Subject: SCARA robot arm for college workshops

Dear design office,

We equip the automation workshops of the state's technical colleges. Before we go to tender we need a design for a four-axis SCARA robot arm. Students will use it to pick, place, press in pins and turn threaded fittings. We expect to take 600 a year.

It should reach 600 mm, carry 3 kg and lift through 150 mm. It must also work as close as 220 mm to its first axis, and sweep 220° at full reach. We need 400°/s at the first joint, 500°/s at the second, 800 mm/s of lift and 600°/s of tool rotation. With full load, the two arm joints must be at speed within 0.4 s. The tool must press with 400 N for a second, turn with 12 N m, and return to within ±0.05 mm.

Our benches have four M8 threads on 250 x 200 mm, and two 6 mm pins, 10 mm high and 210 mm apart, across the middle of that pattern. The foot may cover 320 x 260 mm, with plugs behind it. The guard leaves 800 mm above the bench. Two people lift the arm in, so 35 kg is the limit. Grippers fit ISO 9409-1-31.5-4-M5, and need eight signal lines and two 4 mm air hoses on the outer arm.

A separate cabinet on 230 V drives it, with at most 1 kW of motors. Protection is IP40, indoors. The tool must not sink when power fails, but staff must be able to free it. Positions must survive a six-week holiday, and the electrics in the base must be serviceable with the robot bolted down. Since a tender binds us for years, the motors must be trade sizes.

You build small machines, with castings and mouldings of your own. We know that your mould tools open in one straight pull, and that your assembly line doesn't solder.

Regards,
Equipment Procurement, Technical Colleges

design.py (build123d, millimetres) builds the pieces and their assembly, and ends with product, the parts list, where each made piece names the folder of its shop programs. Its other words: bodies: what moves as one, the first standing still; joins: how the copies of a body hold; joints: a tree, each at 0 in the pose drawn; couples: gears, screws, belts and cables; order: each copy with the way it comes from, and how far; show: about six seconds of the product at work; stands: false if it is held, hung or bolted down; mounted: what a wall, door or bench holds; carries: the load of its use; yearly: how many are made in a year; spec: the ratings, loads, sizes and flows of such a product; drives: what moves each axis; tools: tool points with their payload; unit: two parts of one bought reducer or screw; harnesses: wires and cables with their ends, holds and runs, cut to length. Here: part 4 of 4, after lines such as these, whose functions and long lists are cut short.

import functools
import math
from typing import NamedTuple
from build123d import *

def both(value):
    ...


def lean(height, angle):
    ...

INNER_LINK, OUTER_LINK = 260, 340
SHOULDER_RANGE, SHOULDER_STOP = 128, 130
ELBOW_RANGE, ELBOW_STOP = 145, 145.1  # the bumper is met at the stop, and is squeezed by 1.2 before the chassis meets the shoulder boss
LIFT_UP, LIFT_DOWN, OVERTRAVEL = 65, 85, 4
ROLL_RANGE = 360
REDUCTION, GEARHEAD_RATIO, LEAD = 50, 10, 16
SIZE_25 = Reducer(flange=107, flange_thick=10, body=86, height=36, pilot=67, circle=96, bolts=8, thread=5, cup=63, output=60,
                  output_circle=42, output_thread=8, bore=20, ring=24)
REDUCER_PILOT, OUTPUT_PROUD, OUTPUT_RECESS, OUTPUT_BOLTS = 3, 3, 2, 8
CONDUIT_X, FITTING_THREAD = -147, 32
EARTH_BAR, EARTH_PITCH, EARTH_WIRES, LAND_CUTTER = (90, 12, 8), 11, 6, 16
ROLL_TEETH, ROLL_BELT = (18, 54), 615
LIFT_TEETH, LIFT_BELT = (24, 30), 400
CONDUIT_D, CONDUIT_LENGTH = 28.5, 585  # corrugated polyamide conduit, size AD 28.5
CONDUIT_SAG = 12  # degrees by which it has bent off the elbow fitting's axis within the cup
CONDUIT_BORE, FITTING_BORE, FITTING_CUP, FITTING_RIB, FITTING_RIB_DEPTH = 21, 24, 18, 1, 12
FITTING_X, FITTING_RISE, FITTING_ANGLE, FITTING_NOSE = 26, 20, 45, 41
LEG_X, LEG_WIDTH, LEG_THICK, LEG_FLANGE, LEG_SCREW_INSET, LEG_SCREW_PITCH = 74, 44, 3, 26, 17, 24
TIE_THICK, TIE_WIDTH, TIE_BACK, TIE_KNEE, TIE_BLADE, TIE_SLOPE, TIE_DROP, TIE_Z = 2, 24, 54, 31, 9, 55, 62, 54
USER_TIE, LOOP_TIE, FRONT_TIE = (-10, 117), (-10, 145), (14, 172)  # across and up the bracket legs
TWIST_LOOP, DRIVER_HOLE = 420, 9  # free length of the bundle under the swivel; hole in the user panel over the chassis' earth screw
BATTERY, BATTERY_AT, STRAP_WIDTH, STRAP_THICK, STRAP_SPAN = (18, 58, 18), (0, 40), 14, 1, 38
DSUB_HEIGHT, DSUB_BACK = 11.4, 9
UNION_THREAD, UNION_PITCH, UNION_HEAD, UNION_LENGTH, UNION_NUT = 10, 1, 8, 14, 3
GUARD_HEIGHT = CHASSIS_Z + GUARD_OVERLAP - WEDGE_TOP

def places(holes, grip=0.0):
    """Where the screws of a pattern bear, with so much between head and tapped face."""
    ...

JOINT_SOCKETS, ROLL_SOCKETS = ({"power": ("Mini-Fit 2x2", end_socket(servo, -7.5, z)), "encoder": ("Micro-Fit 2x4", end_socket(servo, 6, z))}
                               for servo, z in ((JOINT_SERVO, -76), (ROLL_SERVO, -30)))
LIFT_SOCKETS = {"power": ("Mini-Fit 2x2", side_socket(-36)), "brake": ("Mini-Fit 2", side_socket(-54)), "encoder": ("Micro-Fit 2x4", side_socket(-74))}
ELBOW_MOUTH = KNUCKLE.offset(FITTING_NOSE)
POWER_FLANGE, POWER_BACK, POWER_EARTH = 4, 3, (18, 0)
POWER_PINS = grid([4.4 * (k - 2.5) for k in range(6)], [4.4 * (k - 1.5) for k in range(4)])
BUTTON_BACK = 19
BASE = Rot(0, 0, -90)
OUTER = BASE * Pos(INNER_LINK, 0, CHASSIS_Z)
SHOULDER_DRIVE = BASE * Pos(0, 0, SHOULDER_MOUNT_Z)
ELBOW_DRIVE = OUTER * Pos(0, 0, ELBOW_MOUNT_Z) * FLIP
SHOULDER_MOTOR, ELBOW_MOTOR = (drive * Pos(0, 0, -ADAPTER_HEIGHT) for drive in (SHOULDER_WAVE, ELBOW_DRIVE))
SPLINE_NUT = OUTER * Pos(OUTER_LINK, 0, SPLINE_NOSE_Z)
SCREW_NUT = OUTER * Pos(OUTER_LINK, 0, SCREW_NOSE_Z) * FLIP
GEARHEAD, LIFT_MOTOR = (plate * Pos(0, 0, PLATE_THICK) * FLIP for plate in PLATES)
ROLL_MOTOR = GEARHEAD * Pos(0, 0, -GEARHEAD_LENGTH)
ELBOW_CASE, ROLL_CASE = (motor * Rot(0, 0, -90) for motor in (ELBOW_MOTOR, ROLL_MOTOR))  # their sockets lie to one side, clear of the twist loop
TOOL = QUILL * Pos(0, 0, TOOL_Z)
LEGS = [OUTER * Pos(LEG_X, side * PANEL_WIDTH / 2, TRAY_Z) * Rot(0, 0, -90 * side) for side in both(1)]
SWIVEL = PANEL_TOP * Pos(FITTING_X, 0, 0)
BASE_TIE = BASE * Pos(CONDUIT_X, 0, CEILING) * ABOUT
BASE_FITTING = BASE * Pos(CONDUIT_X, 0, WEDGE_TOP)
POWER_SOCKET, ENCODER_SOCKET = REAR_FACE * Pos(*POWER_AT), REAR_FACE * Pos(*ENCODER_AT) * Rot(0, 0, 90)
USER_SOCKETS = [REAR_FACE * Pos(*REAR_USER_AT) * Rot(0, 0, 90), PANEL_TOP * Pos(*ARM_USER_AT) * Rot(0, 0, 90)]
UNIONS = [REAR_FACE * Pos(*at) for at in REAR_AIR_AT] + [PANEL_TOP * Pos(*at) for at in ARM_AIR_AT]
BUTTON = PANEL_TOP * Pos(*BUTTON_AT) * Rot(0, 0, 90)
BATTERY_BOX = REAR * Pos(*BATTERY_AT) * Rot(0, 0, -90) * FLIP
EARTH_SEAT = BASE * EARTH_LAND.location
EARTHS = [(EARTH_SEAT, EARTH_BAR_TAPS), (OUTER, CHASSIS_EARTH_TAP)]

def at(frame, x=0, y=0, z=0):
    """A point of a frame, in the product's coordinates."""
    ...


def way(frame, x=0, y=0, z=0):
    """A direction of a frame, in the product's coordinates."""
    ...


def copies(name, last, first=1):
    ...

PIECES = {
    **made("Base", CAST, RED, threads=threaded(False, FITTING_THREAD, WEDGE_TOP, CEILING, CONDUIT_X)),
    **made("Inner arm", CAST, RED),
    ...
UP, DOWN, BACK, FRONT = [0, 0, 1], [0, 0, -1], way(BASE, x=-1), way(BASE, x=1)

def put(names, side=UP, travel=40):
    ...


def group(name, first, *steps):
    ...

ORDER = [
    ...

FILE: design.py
    put(copies("Clamp screw", 3, 2), way(TOOL, y=-1)),
    put("Flange set screw-1", way(TOOL, y=1)),
    group("user panel", "User panel-1",
          put(["Swivel foot-1", "Swivel elbow-1"]),
          put("Fitting locknut-1", DOWN),
          put(["User socket-2", *copies("Air union", 4, 3), "Brake button-1"]),
          put(copies("Jack screw", 6, 5)),
          put(copies("Panel nut", 5, 3), DOWN)),
    put("@user panel", UP, 60),
    put(copies("User panel screw", 4)),
    put("Earth lock washer-7", UP, 280),
    put("Earth screw-7", UP, 280),
    # The main harness is plugged in the arm first. The cover slides on over its free end, which then goes down into the base.
    group("cover", "Cover-1", put("Roof seal-1", DOWN, 200)),
    put("@cover", UP, 270),
    put(copies("Cover screw", 4), way(BASE, y=-1)),
    put(copies("Cover screw", 8, 5), way(BASE, y=1)),
    put("Conduit clip-1", BACK),
    # All else in the base is wired from behind, with the robot standing: the lugs through the window, the plugs with the panel lying on the table.
    put(copies("Earth lock washer", EARTH_WIRES), BACK, 80),
    put(copies("Earth screw", EARTH_WIRES), BACK, 80),
    group("rear panel", "Rear panel-1",
          put(copies("Standoff", 6), BACK),
          put(["Power socket-1", "Encoder socket-1", "User socket-1", *copies("Air union", 2)], BACK),
          put([*copies("Power socket screw", 4), *copies("Jack screw", 4)], BACK),
          put([*copies("Panel nut", 2), "Battery-1"], FRONT),
          put(["Battery strap-1", "Encoder board-1"], FRONT),
          put([*copies("Strap screw", 2), *copies("Board screw", 4)], FRONT)),
    put("@rear panel", BACK),
    put(copies("Rear panel screw", 6), BACK),
]

# ---------------------------------------------------------------- current limits
# Each drive is set to these currents (A rms: without end, peak), which are locked in the controller's machine data.
# They lie under what the motors would take (8.5 and 3.3 A), as gears, bearings and belts bear less than the motors give.
CURRENT_LIMITS = {
    "shoulder": (2.3, 7),  # 119 N m, of 216 that a size 32 gear bears repeatedly
    "elbow": (1.45, 4),  # 68 N m, of 98 that a size 25 gear bears repeatedly
    "lift": (1.05, 3.11),  # 400 N, which the elbow's output bearing allows
    "roll": (0.75, 1.6),  # 12.6 N m, for which its belt must be checked: 293 N of pull
}
TORQUE_400, TORQUE_100 = 1.27 / 2.8, 0.32 / 1.1  # N m per A of the two sizes of motor
WAVE_EFFICIENCY, BELT_EFFICIENCY = 0.75, 0.9  # the latter with the gearhead or the ball screw
PER_AMP = {  # at the joint, in N m or N
    "shoulder": TORQUE_400 * REDUCTION * WAVE_EFFICIENCY,
    "elbow": TORQUE_400 * REDUCTION * WAVE_EFFICIENCY,
    "lift": TORQUE_100 * LIFT_TEETH[1] / LIFT_TEETH[0] * 2000 * math.pi / LEAD * BELT_EFFICIENCY,
    "roll": TORQUE_100 * GEARHEAD_RATIO * ROLL_TEETH[1] / ROLL_TEETH[0] * BELT_EFFICIENCY,
}


def drive(joint, servo, rotor, speed, brake=False):
    """A drive, rated by what its current limits give at the joint."""
    rated, peak = (round(amps * PER_AMP[joint]) for amps in CURRENT_LIMITS[joint])
    return {"joint": joint, "by": [servo, rotor], "rated": rated, "peak": peak, "speed": speed, "brake": brake}


# ---------------------------------------------------------------- conduit, and the wiring inside
# Supplies, all from the controller's cabinet except the battery:
#   200 V three-phase from four servo drives, each held to its CURRENT_LIMITS and with an overload trip, on poles 1 to 12
#     of the power socket. Wires and plugs are sized for the motors' own ratings, 2.8 and 1.1 A.
#   The socket's leading earth contact, the chassis and the four motors are wired to the earth bar, each on a screw of its own.
#     Two more screws bond the bar to a bare milled land of the base.
#   24 V, 0.3 A from the brake output, poles 13 and 14, to the lift motor's brake. The cabinet's stop circuit cuts
#     drives and brake supply. The brake button, on poles 13 and 14 of the encoder socket, closes a relay outside that circuit,
#     which frees the brake from a 24 V battery in the cabinet.
#   5 V, 0.4 A through the encoder socket and the encoder board to the four encoders, each with a serial pair of its own.
#   3.6 V, 0.2 mA from the battery through the encoder board to the encoders' turn counters.
# Every signal runs inside a screen, except in the user panel's lead, and the board's four screws earth the screens on the rear panel, which the power socket's housing earths.
# All harnesses are made and tested on the bench: the main one has only plugs and lugs, and the panels come with their leads.
def plug(copy, frame, socket):
    kind, mouth = socket
    place = frame * mouth.location
    return {"on": copy, "by": kind, "at": at(place), "out": way(place, z=1), "row": way(place, x=1)}


def inline(copy, kind, place, side, mate):
    """One half of a plug pair between two harnesses."""
    return {"on": copy, "by": kind, "at": at(place), "out": way(place, z=side), "row": way(place, x=1), "mates": mate}


def behind(copy, place, depth, kind, **more):
    """A wire end on the back of a panel part."""
    return {"on": copy, "by": kind, "at": at(place, z=-depth), "out": way(place, z=-1), "row": way(place, x=1), **more}


def solder_cups(copy, place, poles):
    upper = poles // 2 + 1
    cups = [(2.77 * (k - poles // 2 / 2), 1.42) for k in range(upper)] + [(2.77 * (k - (upper - 2) / 2), -1.42) for k in range(upper - 1)]
    return behind(copy, place, DSUB_BACK, "solder", pins={str(k): at(place, x, y, -DSUB_BACK) for k, (x, y) in enumerate(cups, 1)})


def earth_lug(k, toward=way(EARTH_SEAT, y=-1)):
    place = [frame * place for frame, taps in EARTHS for place in places(taps)][k - 1]
    return {"on": f"Earth screw-{k}", "by": "ring M4", "at": at(place), "out": toward, "row": way(place, z=1), "after": f"Earth screw-{k}"}


def leg_tie(k, place, bundle, along):
    """A tie through a pair of slots in a bracket leg."""
    return {"tie": f"Bracket leg-{k}", "at": at(LEGS[k - 1], LEG_THICK + bundle / 2, *place), "along": along}


def on_board(ref, label):
    return {"board": "Encoder board-1", "ref": ref, "keyed": f"marked {label}"}


def wire(net, start, end, gauge, colour, *amps):
    """Loose fine-stranded wires bear the twist in the conduit better than a jacketed cable."""
    return [net, start, end, f"AWG{gauge} {colour} PTFE flex 600 V", *amps]


def earth_wire(start, end, gauge=16):
    return wire("PE", start, end, gauge, "green-yellow")


def sleeved(*via):
    return {"via": list(via), "cover": "braid"}


def screened(kind, d, start, end, nets, amps):
    """A cable whose cores go pole to pole, with its screen on the next pole."""
    cores = [[net, str(pole), str(pole), colour, amps] for pole, (net, colour) in enumerate(zip(nets, CORE_COLOURS), 1)]
    return {"kind": kind, "d": d, "from": start, "to": end, "cores": cores + [["SCREEN", str(len(nets) + 1), str(len(nets) + 1), "bare", 0]]}


def encoder_nets(k):
    return ["+5V", "GND", "VBAT", "GND", f"SD{k}_P", f"SD{k}_N"]


def encoder_cable(axis, k):
    return screened("6x0.08 screened twisted-pair PTFE robot cable", 3.4, f"{axis}_board", f"{axis}_encoder", encoder_nets(k), 0.1)


CORE_COLOURS = ("white", "brown", "green", "yellow", "grey", "pink", "blue", "red", "black", "violet", "grey-pink", "red-blue", "white-green", "brown-green")  # DIN 47100
USER_NETS, RELEASE_NETS = [f"USER{k}" for k in range(1, 9)], ["RELEASE_24V", "RELEASE_IN"]
ENCODER_LEAD_NETS = 2 * ["+5V", "GND"] + [net for k in range(1, 5) for net in encoder_nets(k)[4:]] + RELEASE_NETS
MOTORS = {"shoulder": (18, 2.8), "elbow": (18, 2.8), "lift": (20, 1.1), "roll": (20, 1.1)}  # gauge and amps
# Poles 1 to 14 of the power socket: net, where it goes, gauge, colour, amps. All but the shoulder's three go on into the arm.
POWER_POLES = [(f"{phase}{k}", f"{axis}_motor.{pin}", gauge, colour, amps) for k, (axis, (gauge, amps)) in enumerate(MOTORS.items(), 1)
               for pin, (phase, colour) in enumerate(zip("UVW", ("red", "white", "black")), 1)]
POWER_POLES += [("BRAKE_24V", "lift_brake.1", 24, "brown", 0.3), ("BRAKE_0V", "lift_brake.2", 24, "blue", 0.3)]
IN_BASE = {"after": "Cover screw-5"}
POWER_PAIR, SHOULDER_PAIR = BASE * Pos(-145, -72, 62), BASE * Pos(-118, -72, 62)
USER_PAIR = LEGS[0] * Pos(LEG_THICK + 4, *LOOP_TIE) * Rot(0, 0, 90)
CONDUIT_END = SWIVEL * ELBOW_MOUTH.location
CONDUIT_WAY = [at(BASE, x, 0, z) for x, z in ((-135, 350), (-95, 440), (-48, 496), (7, 536), (86, 566), (168, 572))]
LOOP_WAY = [at(OUTER, *point) for point in ((23, 0, 226), (36, -16, 165), (52, -33, 95), (57, -24, 50), (59, 5, 37), (61, 34, 52), (63, 43, 100))]

HARNESSES = [
    {"name": "Main", "after": "User panel screw-1",
     "ends": {
         "power": inline("Base-1", "Micro-Fit 2x6", POWER_PAIR, 1, "Power lead.arm") | IN_BASE,
         "base_earth": earth_lug(3), "elbow_earth": earth_lug(4), "lift_earth": earth_lug(5), "roll_earth": earth_lug(6),
         **{name: behind(f"Air union-{k}", place, UNION_LENGTH, "fitting")
            for k, (name, place) in enumerate(zip(("base_air1", "base_air2", "arm_air1", "arm_air2"), UNIONS), 1)},
         "elbow_board": on_board("J3", "axis 2"),
         "lift_board": on_board("J4", "axis 3"),
         "roll_board": on_board("J5", "axis 4"),
         "user_board": on_board("J7", "arm"),
         "elbow_motor": plug("Joint servo-2", ELBOW_CASE, JOINT_SOCKETS["power"]),
         "elbow_encoder": plug("Joint servo-2", ELBOW_CASE, JOINT_SOCKETS["encoder"]),
         "lift_motor": plug("Lift servo-1", LIFT_MOTOR, LIFT_SOCKETS["power"]),
         "lift_brake": plug("Lift servo-1", LIFT_MOTOR, LIFT_SOCKETS["brake"]),
         "lift_encoder": plug("Lift servo-1", LIFT_MOTOR, LIFT_SOCKETS["encoder"]),
         "roll_motor": plug("Roll servo-1", ROLL_CASE, ROLL_SOCKETS["power"]),
         "roll_encoder": plug("Roll servo-1", ROLL_CASE, ROLL_SOCKETS["encoder"]),
         "arm_earth": earth_lug(7, way(OUTER, -2, 1)),
         "user": inline("Bracket leg-1", "Micro-Fit 2x6", USER_PAIR, 1, "User panel lead.main"),
     },
     "holds": {
         "earth_branch": {"at": at(BASE, -122, 16, 108), "along": UP},
         "board_branch": {"at": at(BASE, -100, -16, 104), "along": BACK},
         "base_tie": {"tie": "Tie bracket-1", "at": at(BASE_TIE, -1, 0, -TIE_Z), "along": UP, **IN_BASE},
         "base_fitting": {"by": "Base fitting-1", "at": at(BASE_FITTING, z=GUARD_HEIGHT - FITTING_CUP / 2), "along": UP, **IN_BASE},
         "arm_fitting": {"by": "Swivel elbow-1", "at": at(CONDUIT_END, z=-FITTING_CUP / 2), "along": way(CONDUIT_END, y=-lean(1, CONDUIT_SAG), z=-1)},
         "arm_tie": leg_tie(2, LOOP_TIE, 13, UP),
         "front_tie": leg_tie(2, FRONT_TIE, 8, FRONT),
         "elbow_branch": {"at": at(OUTER, 4, 40, 155), "along": DOWN},
     },
     "runs": [
         sleeved("power", 125, "base_tie"),
         ["base_tie", 75, "earth_branch"],
         *[["earth_branch", 36 + k * EARTH_PITCH, f"{name}_earth"] for k, name in enumerate(("base", "elbow", "lift", "roll"))],
         # Service loops: the rear panel lies on the table behind the foot while it is plugged.
         ["base_air1", 220, at(BASE, -105, 46, 36), at(BASE, -95, 10, 66), "base_tie"],
         ["base_air2", 220, at(BASE, -100, 46, 56), at(BASE, -88, 12, 78), "base_tie"],
         ["base_tie", 200, at(BASE, -118, 0, 68), at(BASE, -72, -12, 72), "board_branch"],
         *[["board_branch", length, f"{name}_board"] for name, length in (("elbow", 70), ("lift", 64), ("roll", 70), ("user", 68))],
         sleeved("base_tie", 146, "base_fitting"),
         {"via": ["base_fitting", CONDUIT_LENGTH, *CONDUIT_WAY, "arm_fitting"], "cover": f"conduit {CONDUIT_BORE}"},
         # Twist loop: wires, cables and hoses hang greased and unsleeved from the swivel to just over the chassis, and rise to their
         # first tie. Both legs lie along the swivel's axis. Its turn, 165 degrees at most, gives 393 degrees a metre; the cables bear 560.
         ["arm_fitting", TWIST_LOOP, *LOOP_WAY, "arm_tie"],
         ["arm_tie", 110, at(OUTER, 34, 42, 194), "elbow_branch"],
         sleeved("elbow_branch", 50, "elbow_motor"),
         ["elbow_branch", 50, "elbow_encoder"],
         ["elbow_branch", 165, "arm_earth"],
         ["arm_tie", 41, "front_tie"],
         sleeved("front_tie", 65, "roll_motor"),
         ["front_tie", 75, "roll_encoder"],
         sleeved("front_tie", 145, "lift_motor"),
         sleeved("front_tie", 135, "lift_brake"),
         ["front_tie", 125, "lift_encoder"],
         ["arm_tie", 145, "user"],
         ["arm_tie", 95, "arm_air1"],
         ["arm_tie", 58, "arm_air2"],
     ],
     "wires": [
         *[wire(net, f"power.{pole}", *rest) for pole, (net, *rest) in enumerate(POWER_POLES[3:], 1)],
         earth_wire("base_earth.1", "arm_earth.1"),
         *[earth_wire(f"{axis}_earth.1", f"{axis}_motor.4", MOTORS[axis][0]) for axis in ("elbow", "lift", "roll")],
     ],
     "cables": [
         encoder_cable("elbow", 2), encoder_cable("lift", 3), encoder_cable("roll", 4),
         screened("10x0.08 screened PTFE robot cable", 3.6, "user_board", "user", USER_NETS + RELEASE_NETS, 0.5),
         *[{"kind": "PU hose 4x2.5", "d": 4, "from": f"base_air{k}", "to": f"arm_air{k}"} for k in (1, 2)],
     ]},
    {"name": "User panel lead", "after": "User panel screw-1",
     "ends": {"main": inline("Bracket leg-1", "Micro-Fit 2x6", USER_PAIR, -1, "Main.user"),
              "socket": solder_cups("User socket-2", USER_SOCKETS[1], 9),
              "button": behind("Brake button-1", BUTTON, BUTTON_BACK, "solder", pitch=4)},
     "holds": {"tie": leg_tie(1, USER_TIE, 4, DOWN)},
     "runs": [sleeved("main", 21, "tie", 140, at(OUTER, 88, -32, 114), "socket"), {"via": ["tie", 135, at(OUTER, 82, -32, 114), "button"], "cover": "twisted"}],
     "wires": [*[wire(net, f"main.{pole}", f"socket.{pole}", 26, CORE_COLOURS[pole - 1], 0.5) for pole, net in enumerate(USER_NETS, 1)],
               *[wire(net, f"main.{8 + pole}", f"button.{pole}", 26, CORE_COLOURS[7 + pole], 0.02) for pole, net in enumerate(RELEASE_NETS, 1)],
               wire("SCREEN", "main.11", "socket.9", 26, "orange")]},
    {"name": "Power lead", "after": "Earth screw-1",
     "ends": {"socket": behind("Power socket-1", POWER_SOCKET, POWER_BACK, "ferrule",  # crimp contacts
                               pins={str(k): at(POWER_SOCKET, x, y, -POWER_BACK) for k, (x, y) in [*enumerate(POWER_PINS, 1), ("PE", POWER_EARTH)]}),
              "arm": inline("Base-1", "Micro-Fit 2x6", POWER_PAIR, -1, "Main.power"),
              "shoulder": inline("Base-1", "Mini-Fit 3", SHOULDER_PAIR, -1, "Shoulder motor.power"),
              "inlet_earth": earth_lug(1)},
     "holds": {"branch": {"at": at(BASE, -112, -20, 44), "along": FRONT}},
     "runs": [["socket", 68, "branch"], sleeved("branch", 140, "arm"), sleeved("branch", 140, "shoulder"), ["branch", 200, "inlet_earth"]],
     "wires": [*[wire(net, f"socket.{pole}", f"shoulder.{pole}" if pole <= 3 else f"arm.{pole - 3}", *rest) for pole, (net, _, *rest) in enumerate(POWER_POLES, 1)],
               earth_wire("socket.PE", "inlet_earth.1")]},
    {"name": "Shoulder motor", "after": "Shoulder adapter screw-1",
     "ends": {"shoulder_motor": plug("Joint servo-1", SHOULDER_MOTOR, JOINT_SOCKETS["power"]),
              "power": inline("Base-1", "Mini-Fit 3", SHOULDER_PAIR, 1, "Power lead.shoulder"),
              "shoulder_earth": earth_lug(2)},
     "holds": {"branch": {"at": at(BASE, -70, 0, 88), "along": BACK}},
     "runs": [sleeved("shoulder_motor", 48, "branch"), sleeved("branch", 110, "power"), ["branch", 105, "shoulder_earth"]],
     "wires": [*[wire(net, f"power.{pole}", *rest) for pole, (net, *rest) in enumerate(POWER_POLES[:3], 1)],
               earth_wire("shoulder_earth.1", "shoulder_motor.4", MOTORS["shoulder"][0])]},
    {"name": "Shoulder encoder", "after": "Shoulder adapter screw-1",
     "ends": {"shoulder_board": on_board("J2", "axis 1"), "shoulder_encoder": plug("Joint servo-1", SHOULDER_MOTOR, JOINT_SOCKETS["encoder"])},
     "runs": [["shoulder_board", 290, at(BASE, -95, -50, 88), at(BASE, -45, -58, 40), at(BASE, -22, -28, 24), at(BASE, -32, -6, 60), "shoulder_encoder"]],
     "cables": [encoder_cable("shoulder", 1)]},
    # These three stay on the rear panel.
    {"name": "Encoder lead", "after": "Board screw-1",
     "ends": {"board": on_board("J1", "controller"), "socket": solder_cups("Encoder socket-1", ENCODER_SOCKET, 15)},
     "runs": [["board", 225, at(BASE, -105, 8, 84), at(BASE, -80, -22, 122), at(BASE, -115, -48, 154), "socket"]],
     "cables": [screened("14x0.14 screened twisted-pair cable", 6.6, "board", "socket", ENCODER_LEAD_NETS, 0.2)]},
    {"name": "User lead", "after": "Board screw-1",
     "ends": {"board": on_board("J8", "user"), "socket": solder_cups("User socket-1", USER_SOCKETS[0], 9)},
     "runs": [["board", 140, at(BASE, -135, 18, 110), at(BASE, -116, 28, 135), "socket"]],
     "cables": [screened("8x0.08 screened PTFE cable", 3.4, "board", "socket", USER_NETS, 0.5)]},
    {"name": "Battery lead", "after": "Board screw-1",
     "ends": {"cell": {"on": "Battery-1", "by": "lead", "at": at(BATTERY_BOX, 0, BATTERY[1] / 2 - 5, BATTERY[2]), "out": FRONT, "row": UP, "pitch": 2},
              "board": on_board("J6", "battery")},
     "runs": [{"via": ["cell", 70, "board"], "cover": "twisted"}],
     "wires": [["CELL", "cell.1", "board.1", "AWG26 red", 0.001], ["GND", "cell.2", "board.2", "AWG26 black", 0.001]]},
]


def hinge(name, on, moves, frame, **more):
    return {"name": name, "type": "hinge", "on": on, "moves": moves, "at": at(frame), "axis": UP, **more}


def swing(shoulder, elbow):
    """A pose of the arm, with the free fitting turned toward the conduit's other end."""
    outer = Rot(0, 0, shoulder) * Pos(INNER_LINK, 0) * Rot(0, 0, elbow) * Pos(FITTING_X, 0)
    foot = (outer.inverse() * Pos(CONDUIT_X, 0)).position
    return {"shoulder": shoulder, "elbow": elbow, "swivel": round(math.degrees(math.atan2(-foot.Y, -foot.X)))}


product = {
    "name": "Four-axis SCARA robot, 600 mm, 3 kg",
    "yearly": 600,
    "pieces": PIECES,
    "bodies": {
        "base": ["Base-1"],
        "shoulder rotor": ["Joint rotor-1", "Shoulder wave generator-1", *copies("Wave set screw", 2), "Wave end screw-1"],
        "inner arm": ["Inner arm-1", "Shoulder reducer output-1", "Elbow reducer output-1", "Shoulder output O-ring-1", "Elbow output O-ring-1",
                      *copies("Dowel", 2), *copies("Shoulder output screw", OUTPUT_BOLTS), *copies("Elbow output screw", OUTPUT_BOLTS),
                      "Shoulder pressure ring-1", "Elbow pressure ring-1", "Shoulder cap-1", "Elbow cap-1", *copies("Cap screw", 8),
                      "Elbow bumper-1", "Stop pin-1", "Bumper screw-1"],
        "outer arm": ["Chassis-1", *copies("Accessory screw", 6), "Cover-1", "Roof seal-1", *copies("Cover screw", 8), "Cone-1", *copies("Cone screw", 6),
                      "Elbow adapter-1", "Joint servo-2", *copies("Joint servo screw", 8, 5), "Lip seal-2", "Elbow reducer case-1",
                      "Elbow case O-ring-1", *copies("Elbow reducer screw", SIZE_25.bolts), *copies("Elbow adapter screw", 8),
                      "Spline nut ring-1", "Ball nut ring-1", *copies("Nut ring screw", 12), "Nut housing-1", "Nut plate-1", *copies("Housing screw", 6),
                      *copies("Roll post", 4), *copies("Lift post", 4), *copies("Motor plate", 2), *copies("Motor plate screw", 8),
                      *copies("Tension screw", 4), *copies("Tension nut", 4), "Gearhead case-1", *copies("Gearhead screw", 4),
                      "Roll servo-1", *copies("Roll servo screw", 4), "Lift servo-1", *copies("Lift servo screw", 4), "Roll belt-1", "Lift belt-1",
                      *copies("Bracket leg", 2), *copies("Leg screw", 4), *copies("Clinch nut", 4), "User panel-1", *copies("User panel screw", 4),
                      "Earth screw-7", "Earth lock washer-7", "Swivel foot-1", "Fitting locknut-1",
                      "User socket-2", *copies("Jack screw", 6, 5), *copies("Air union", 4, 3), *copies("Panel nut", 5, 3), "Brake button-1"],
        "elbow rotor": ["Joint rotor-2", "Elbow wave generator-1", *copies("Wave set screw", 4, 3), "Wave end screw-2"],
        "spline nut": ["Spline nut-1", "Roll pulley-1", *copies("Roll pulley screw", 6), "Shaft buffer-1"],
        "gearhead output": ["Gearhead output-1", "Roll motor pulley-1", *copies("Pulley set screw", 2)],
        "roll rotor": ["Roll rotor-1", "Gearhead input-1", *copies("Gearhead set screw", 2)],
        "ball nut": ["Ball nut-1", "Lift pulley-1", *copies("Lift pulley screw", 6)],
        "lift rotor": ["Lift rotor-1", "Lift motor pulley-1", *copies("Pulley set screw", 4, 3)],
        "shaft": ["Shaft-1", "Stop collar-1", "Snap ring-1", "Shaft buffer-2", "Tool flange-1", "Clamp cap-1", *copies("Clamp screw", 3), "Flange set screw-1"],
        "swivel": ["Swivel elbow-1"],
    },
    "joins": [
        ["Lip seal-1", "Shoulder adapter-1", "press"],
        ["Lip seal-2", "Elbow adapter-1", "press"],
        ["Dowel-1", "Shoulder reducer output-1", "press"],
        ["Dowel-2", "Elbow reducer output-1", "press"],
        ["Stop pin-1", "Inner arm-1", "press"],
        ["Elbow bumper-1", "Stop pin-1", "press"],
        ["Conduit clip-1", "Base fitting-1", "snap"],
        ["Stop collar-1", "Shaft-1", "clamp"],
        ["Tool flange-1", "Shaft-1", "clamp"],
        ["Shaft buffer-1", "Spline nut-1", "glue"],
        ["Shaft buffer-2", "Stop collar-1", "glue"],
        ["Roof seal-1", "Cover-1", "glue"],
        *[[nut, f"Bracket leg-{k // 2 + 1}", "press"] for k, nut in enumerate(copies("Clinch nut", 4))],
        *[[standoff, "Rear panel-1", "press"] for standoff in copies("Standoff", 6)],
    ],
    # The stops lie just beyond these ranges. With shoulder and elbow both far over to one side the chassis stops on the steel neck of the
    # base fitting, from shoulder 62, elbow 145 to shoulder 128, elbow 122. Single ranges leave the corner behind that stop in
    "joints": [
        hinge("shoulder", "base", "inner arm", SHOULDER_DRIVE, range=both(SHOULDER_RANGE)),
        hinge("elbow", "inner arm", "outer arm", ELBOW_DRIVE, range=both(ELBOW_RANGE)),
        hinge("roll", "outer arm", "spline nut", SPLINE_NUT, range=both(ROLL_RANGE)),
        {"name": "lift", "type": "slide", "on": "spline nut", "moves": "shaft", "at": at(SPLINE_NUT), "axis": UP, "range": [-LIFT_DOWN, LIFT_UP]},
        hinge("shoulder rotor", "base", "shoulder rotor", SHOULDER_MOTOR),
        hinge("elbow rotor", "outer arm", "elbow rotor", ELBOW_MOTOR),
        hinge("gearhead output", "outer arm", "gearhead output", GEARHEAD),
        hinge("roll rotor", "outer arm", "roll rotor", ROLL_MOTOR),
        hinge("ball nut", "outer arm", "ball nut", SCREW_NUT),
        hinge("lift rotor", "outer arm", "lift rotor", LIFT_MOTOR),
        hinge("swivel", "outer arm", "swivel", SWIVEL, slack=True),  # free and without a stop; the conduit turns it toward the base
    ],
    "couples": [
        {"follows": "shoulder rotor", "drive": "shoulder", "ratio": -REDUCTION, "between": ["Shoulder wave generator-1", "Shoulder reducer output-1"], "unit": True},
        {"follows": "elbow rotor", "drive": "elbow", "ratio": REDUCTION, "between": ["Elbow wave generator-1", "Elbow reducer output-1"], "unit": True},
        # The ball nut also turns with the roll, one to one, to keep the shaft's height; only the lift's share is here
        {"follows": "ball nut", "drive": "lift", "ratio": -360 / LEAD, "between": ["Ball nut-1", "Shaft-1"], "unit": True},
        {"follows": "lift rotor", "drive": "ball nut", "ratio": LIFT_TEETH[1] / LIFT_TEETH[0], "between": ["Lift motor pulley-1", "Lift pulley-1"], "belt": "Lift belt-1"},
        {"follows": "gearhead output", "drive": "roll", "ratio": ROLL_TEETH[1] / ROLL_TEETH[0], "between": ["Roll motor pulley-1", "Roll pulley-1"], "belt": "Roll belt-1"},
        {"follows": "roll rotor", "drive": "gearhead output", "ratio": GEARHEAD_RATIO, "between": ["Gearhead input-1", "Gearhead output-1"], "unit": True},
    ],
    "drives": [
        drive("shoulder", "Joint servo-1", "Joint rotor-1", 480),
        drive("elbow", "Joint servo-2", "Joint rotor-2", 576),
        drive("lift", "Lift servo-1", "Lift rotor-1", 900, brake=True) | {"with": "roll"},
        drive("roll", "Roll servo-1", "Roll rotor-1", 696),
    ],
    "tools": [{"on": "Tool flange-1", "at": at(TOOL), "payload_kg": 3}],
    "carries": [{"on": ["Tool flange-1"], "newtons": 30}],
    "stands": False,
    "mounted": ["Base-1"],
    "harnesses": HARNESSES,
    "order": ORDER,
    "show": [
        {"move": {**swing(-55, -50), "lift": 55, "roll": -90}, "seconds": 1.1},
        {"move": {"lift": -80}, "seconds": 0.6},
        {"move": {"lift": 55}, "seconds": 0.6},
        {"move": {**swing(40, 100), "roll": 270}, "seconds": 1.6},
        {"move": {"lift": -80}, "seconds": 0.6},
        {"move": {"lift": 55}, "seconds": 0.6},
        {"move": {**swing(0, 0), "lift": 0, "roll": 0}, "seconds": 1.1},
    ],
    "spec": {"grams": 28000, "volts": 230, "watts": 1000, "ip": 40,
             "loads": [{"on": "Tool flange-1", "newtons": 400, "way": UP, "at": at(TOOL)}, {"joint": "roll", "newton_metres": 12}]},
}
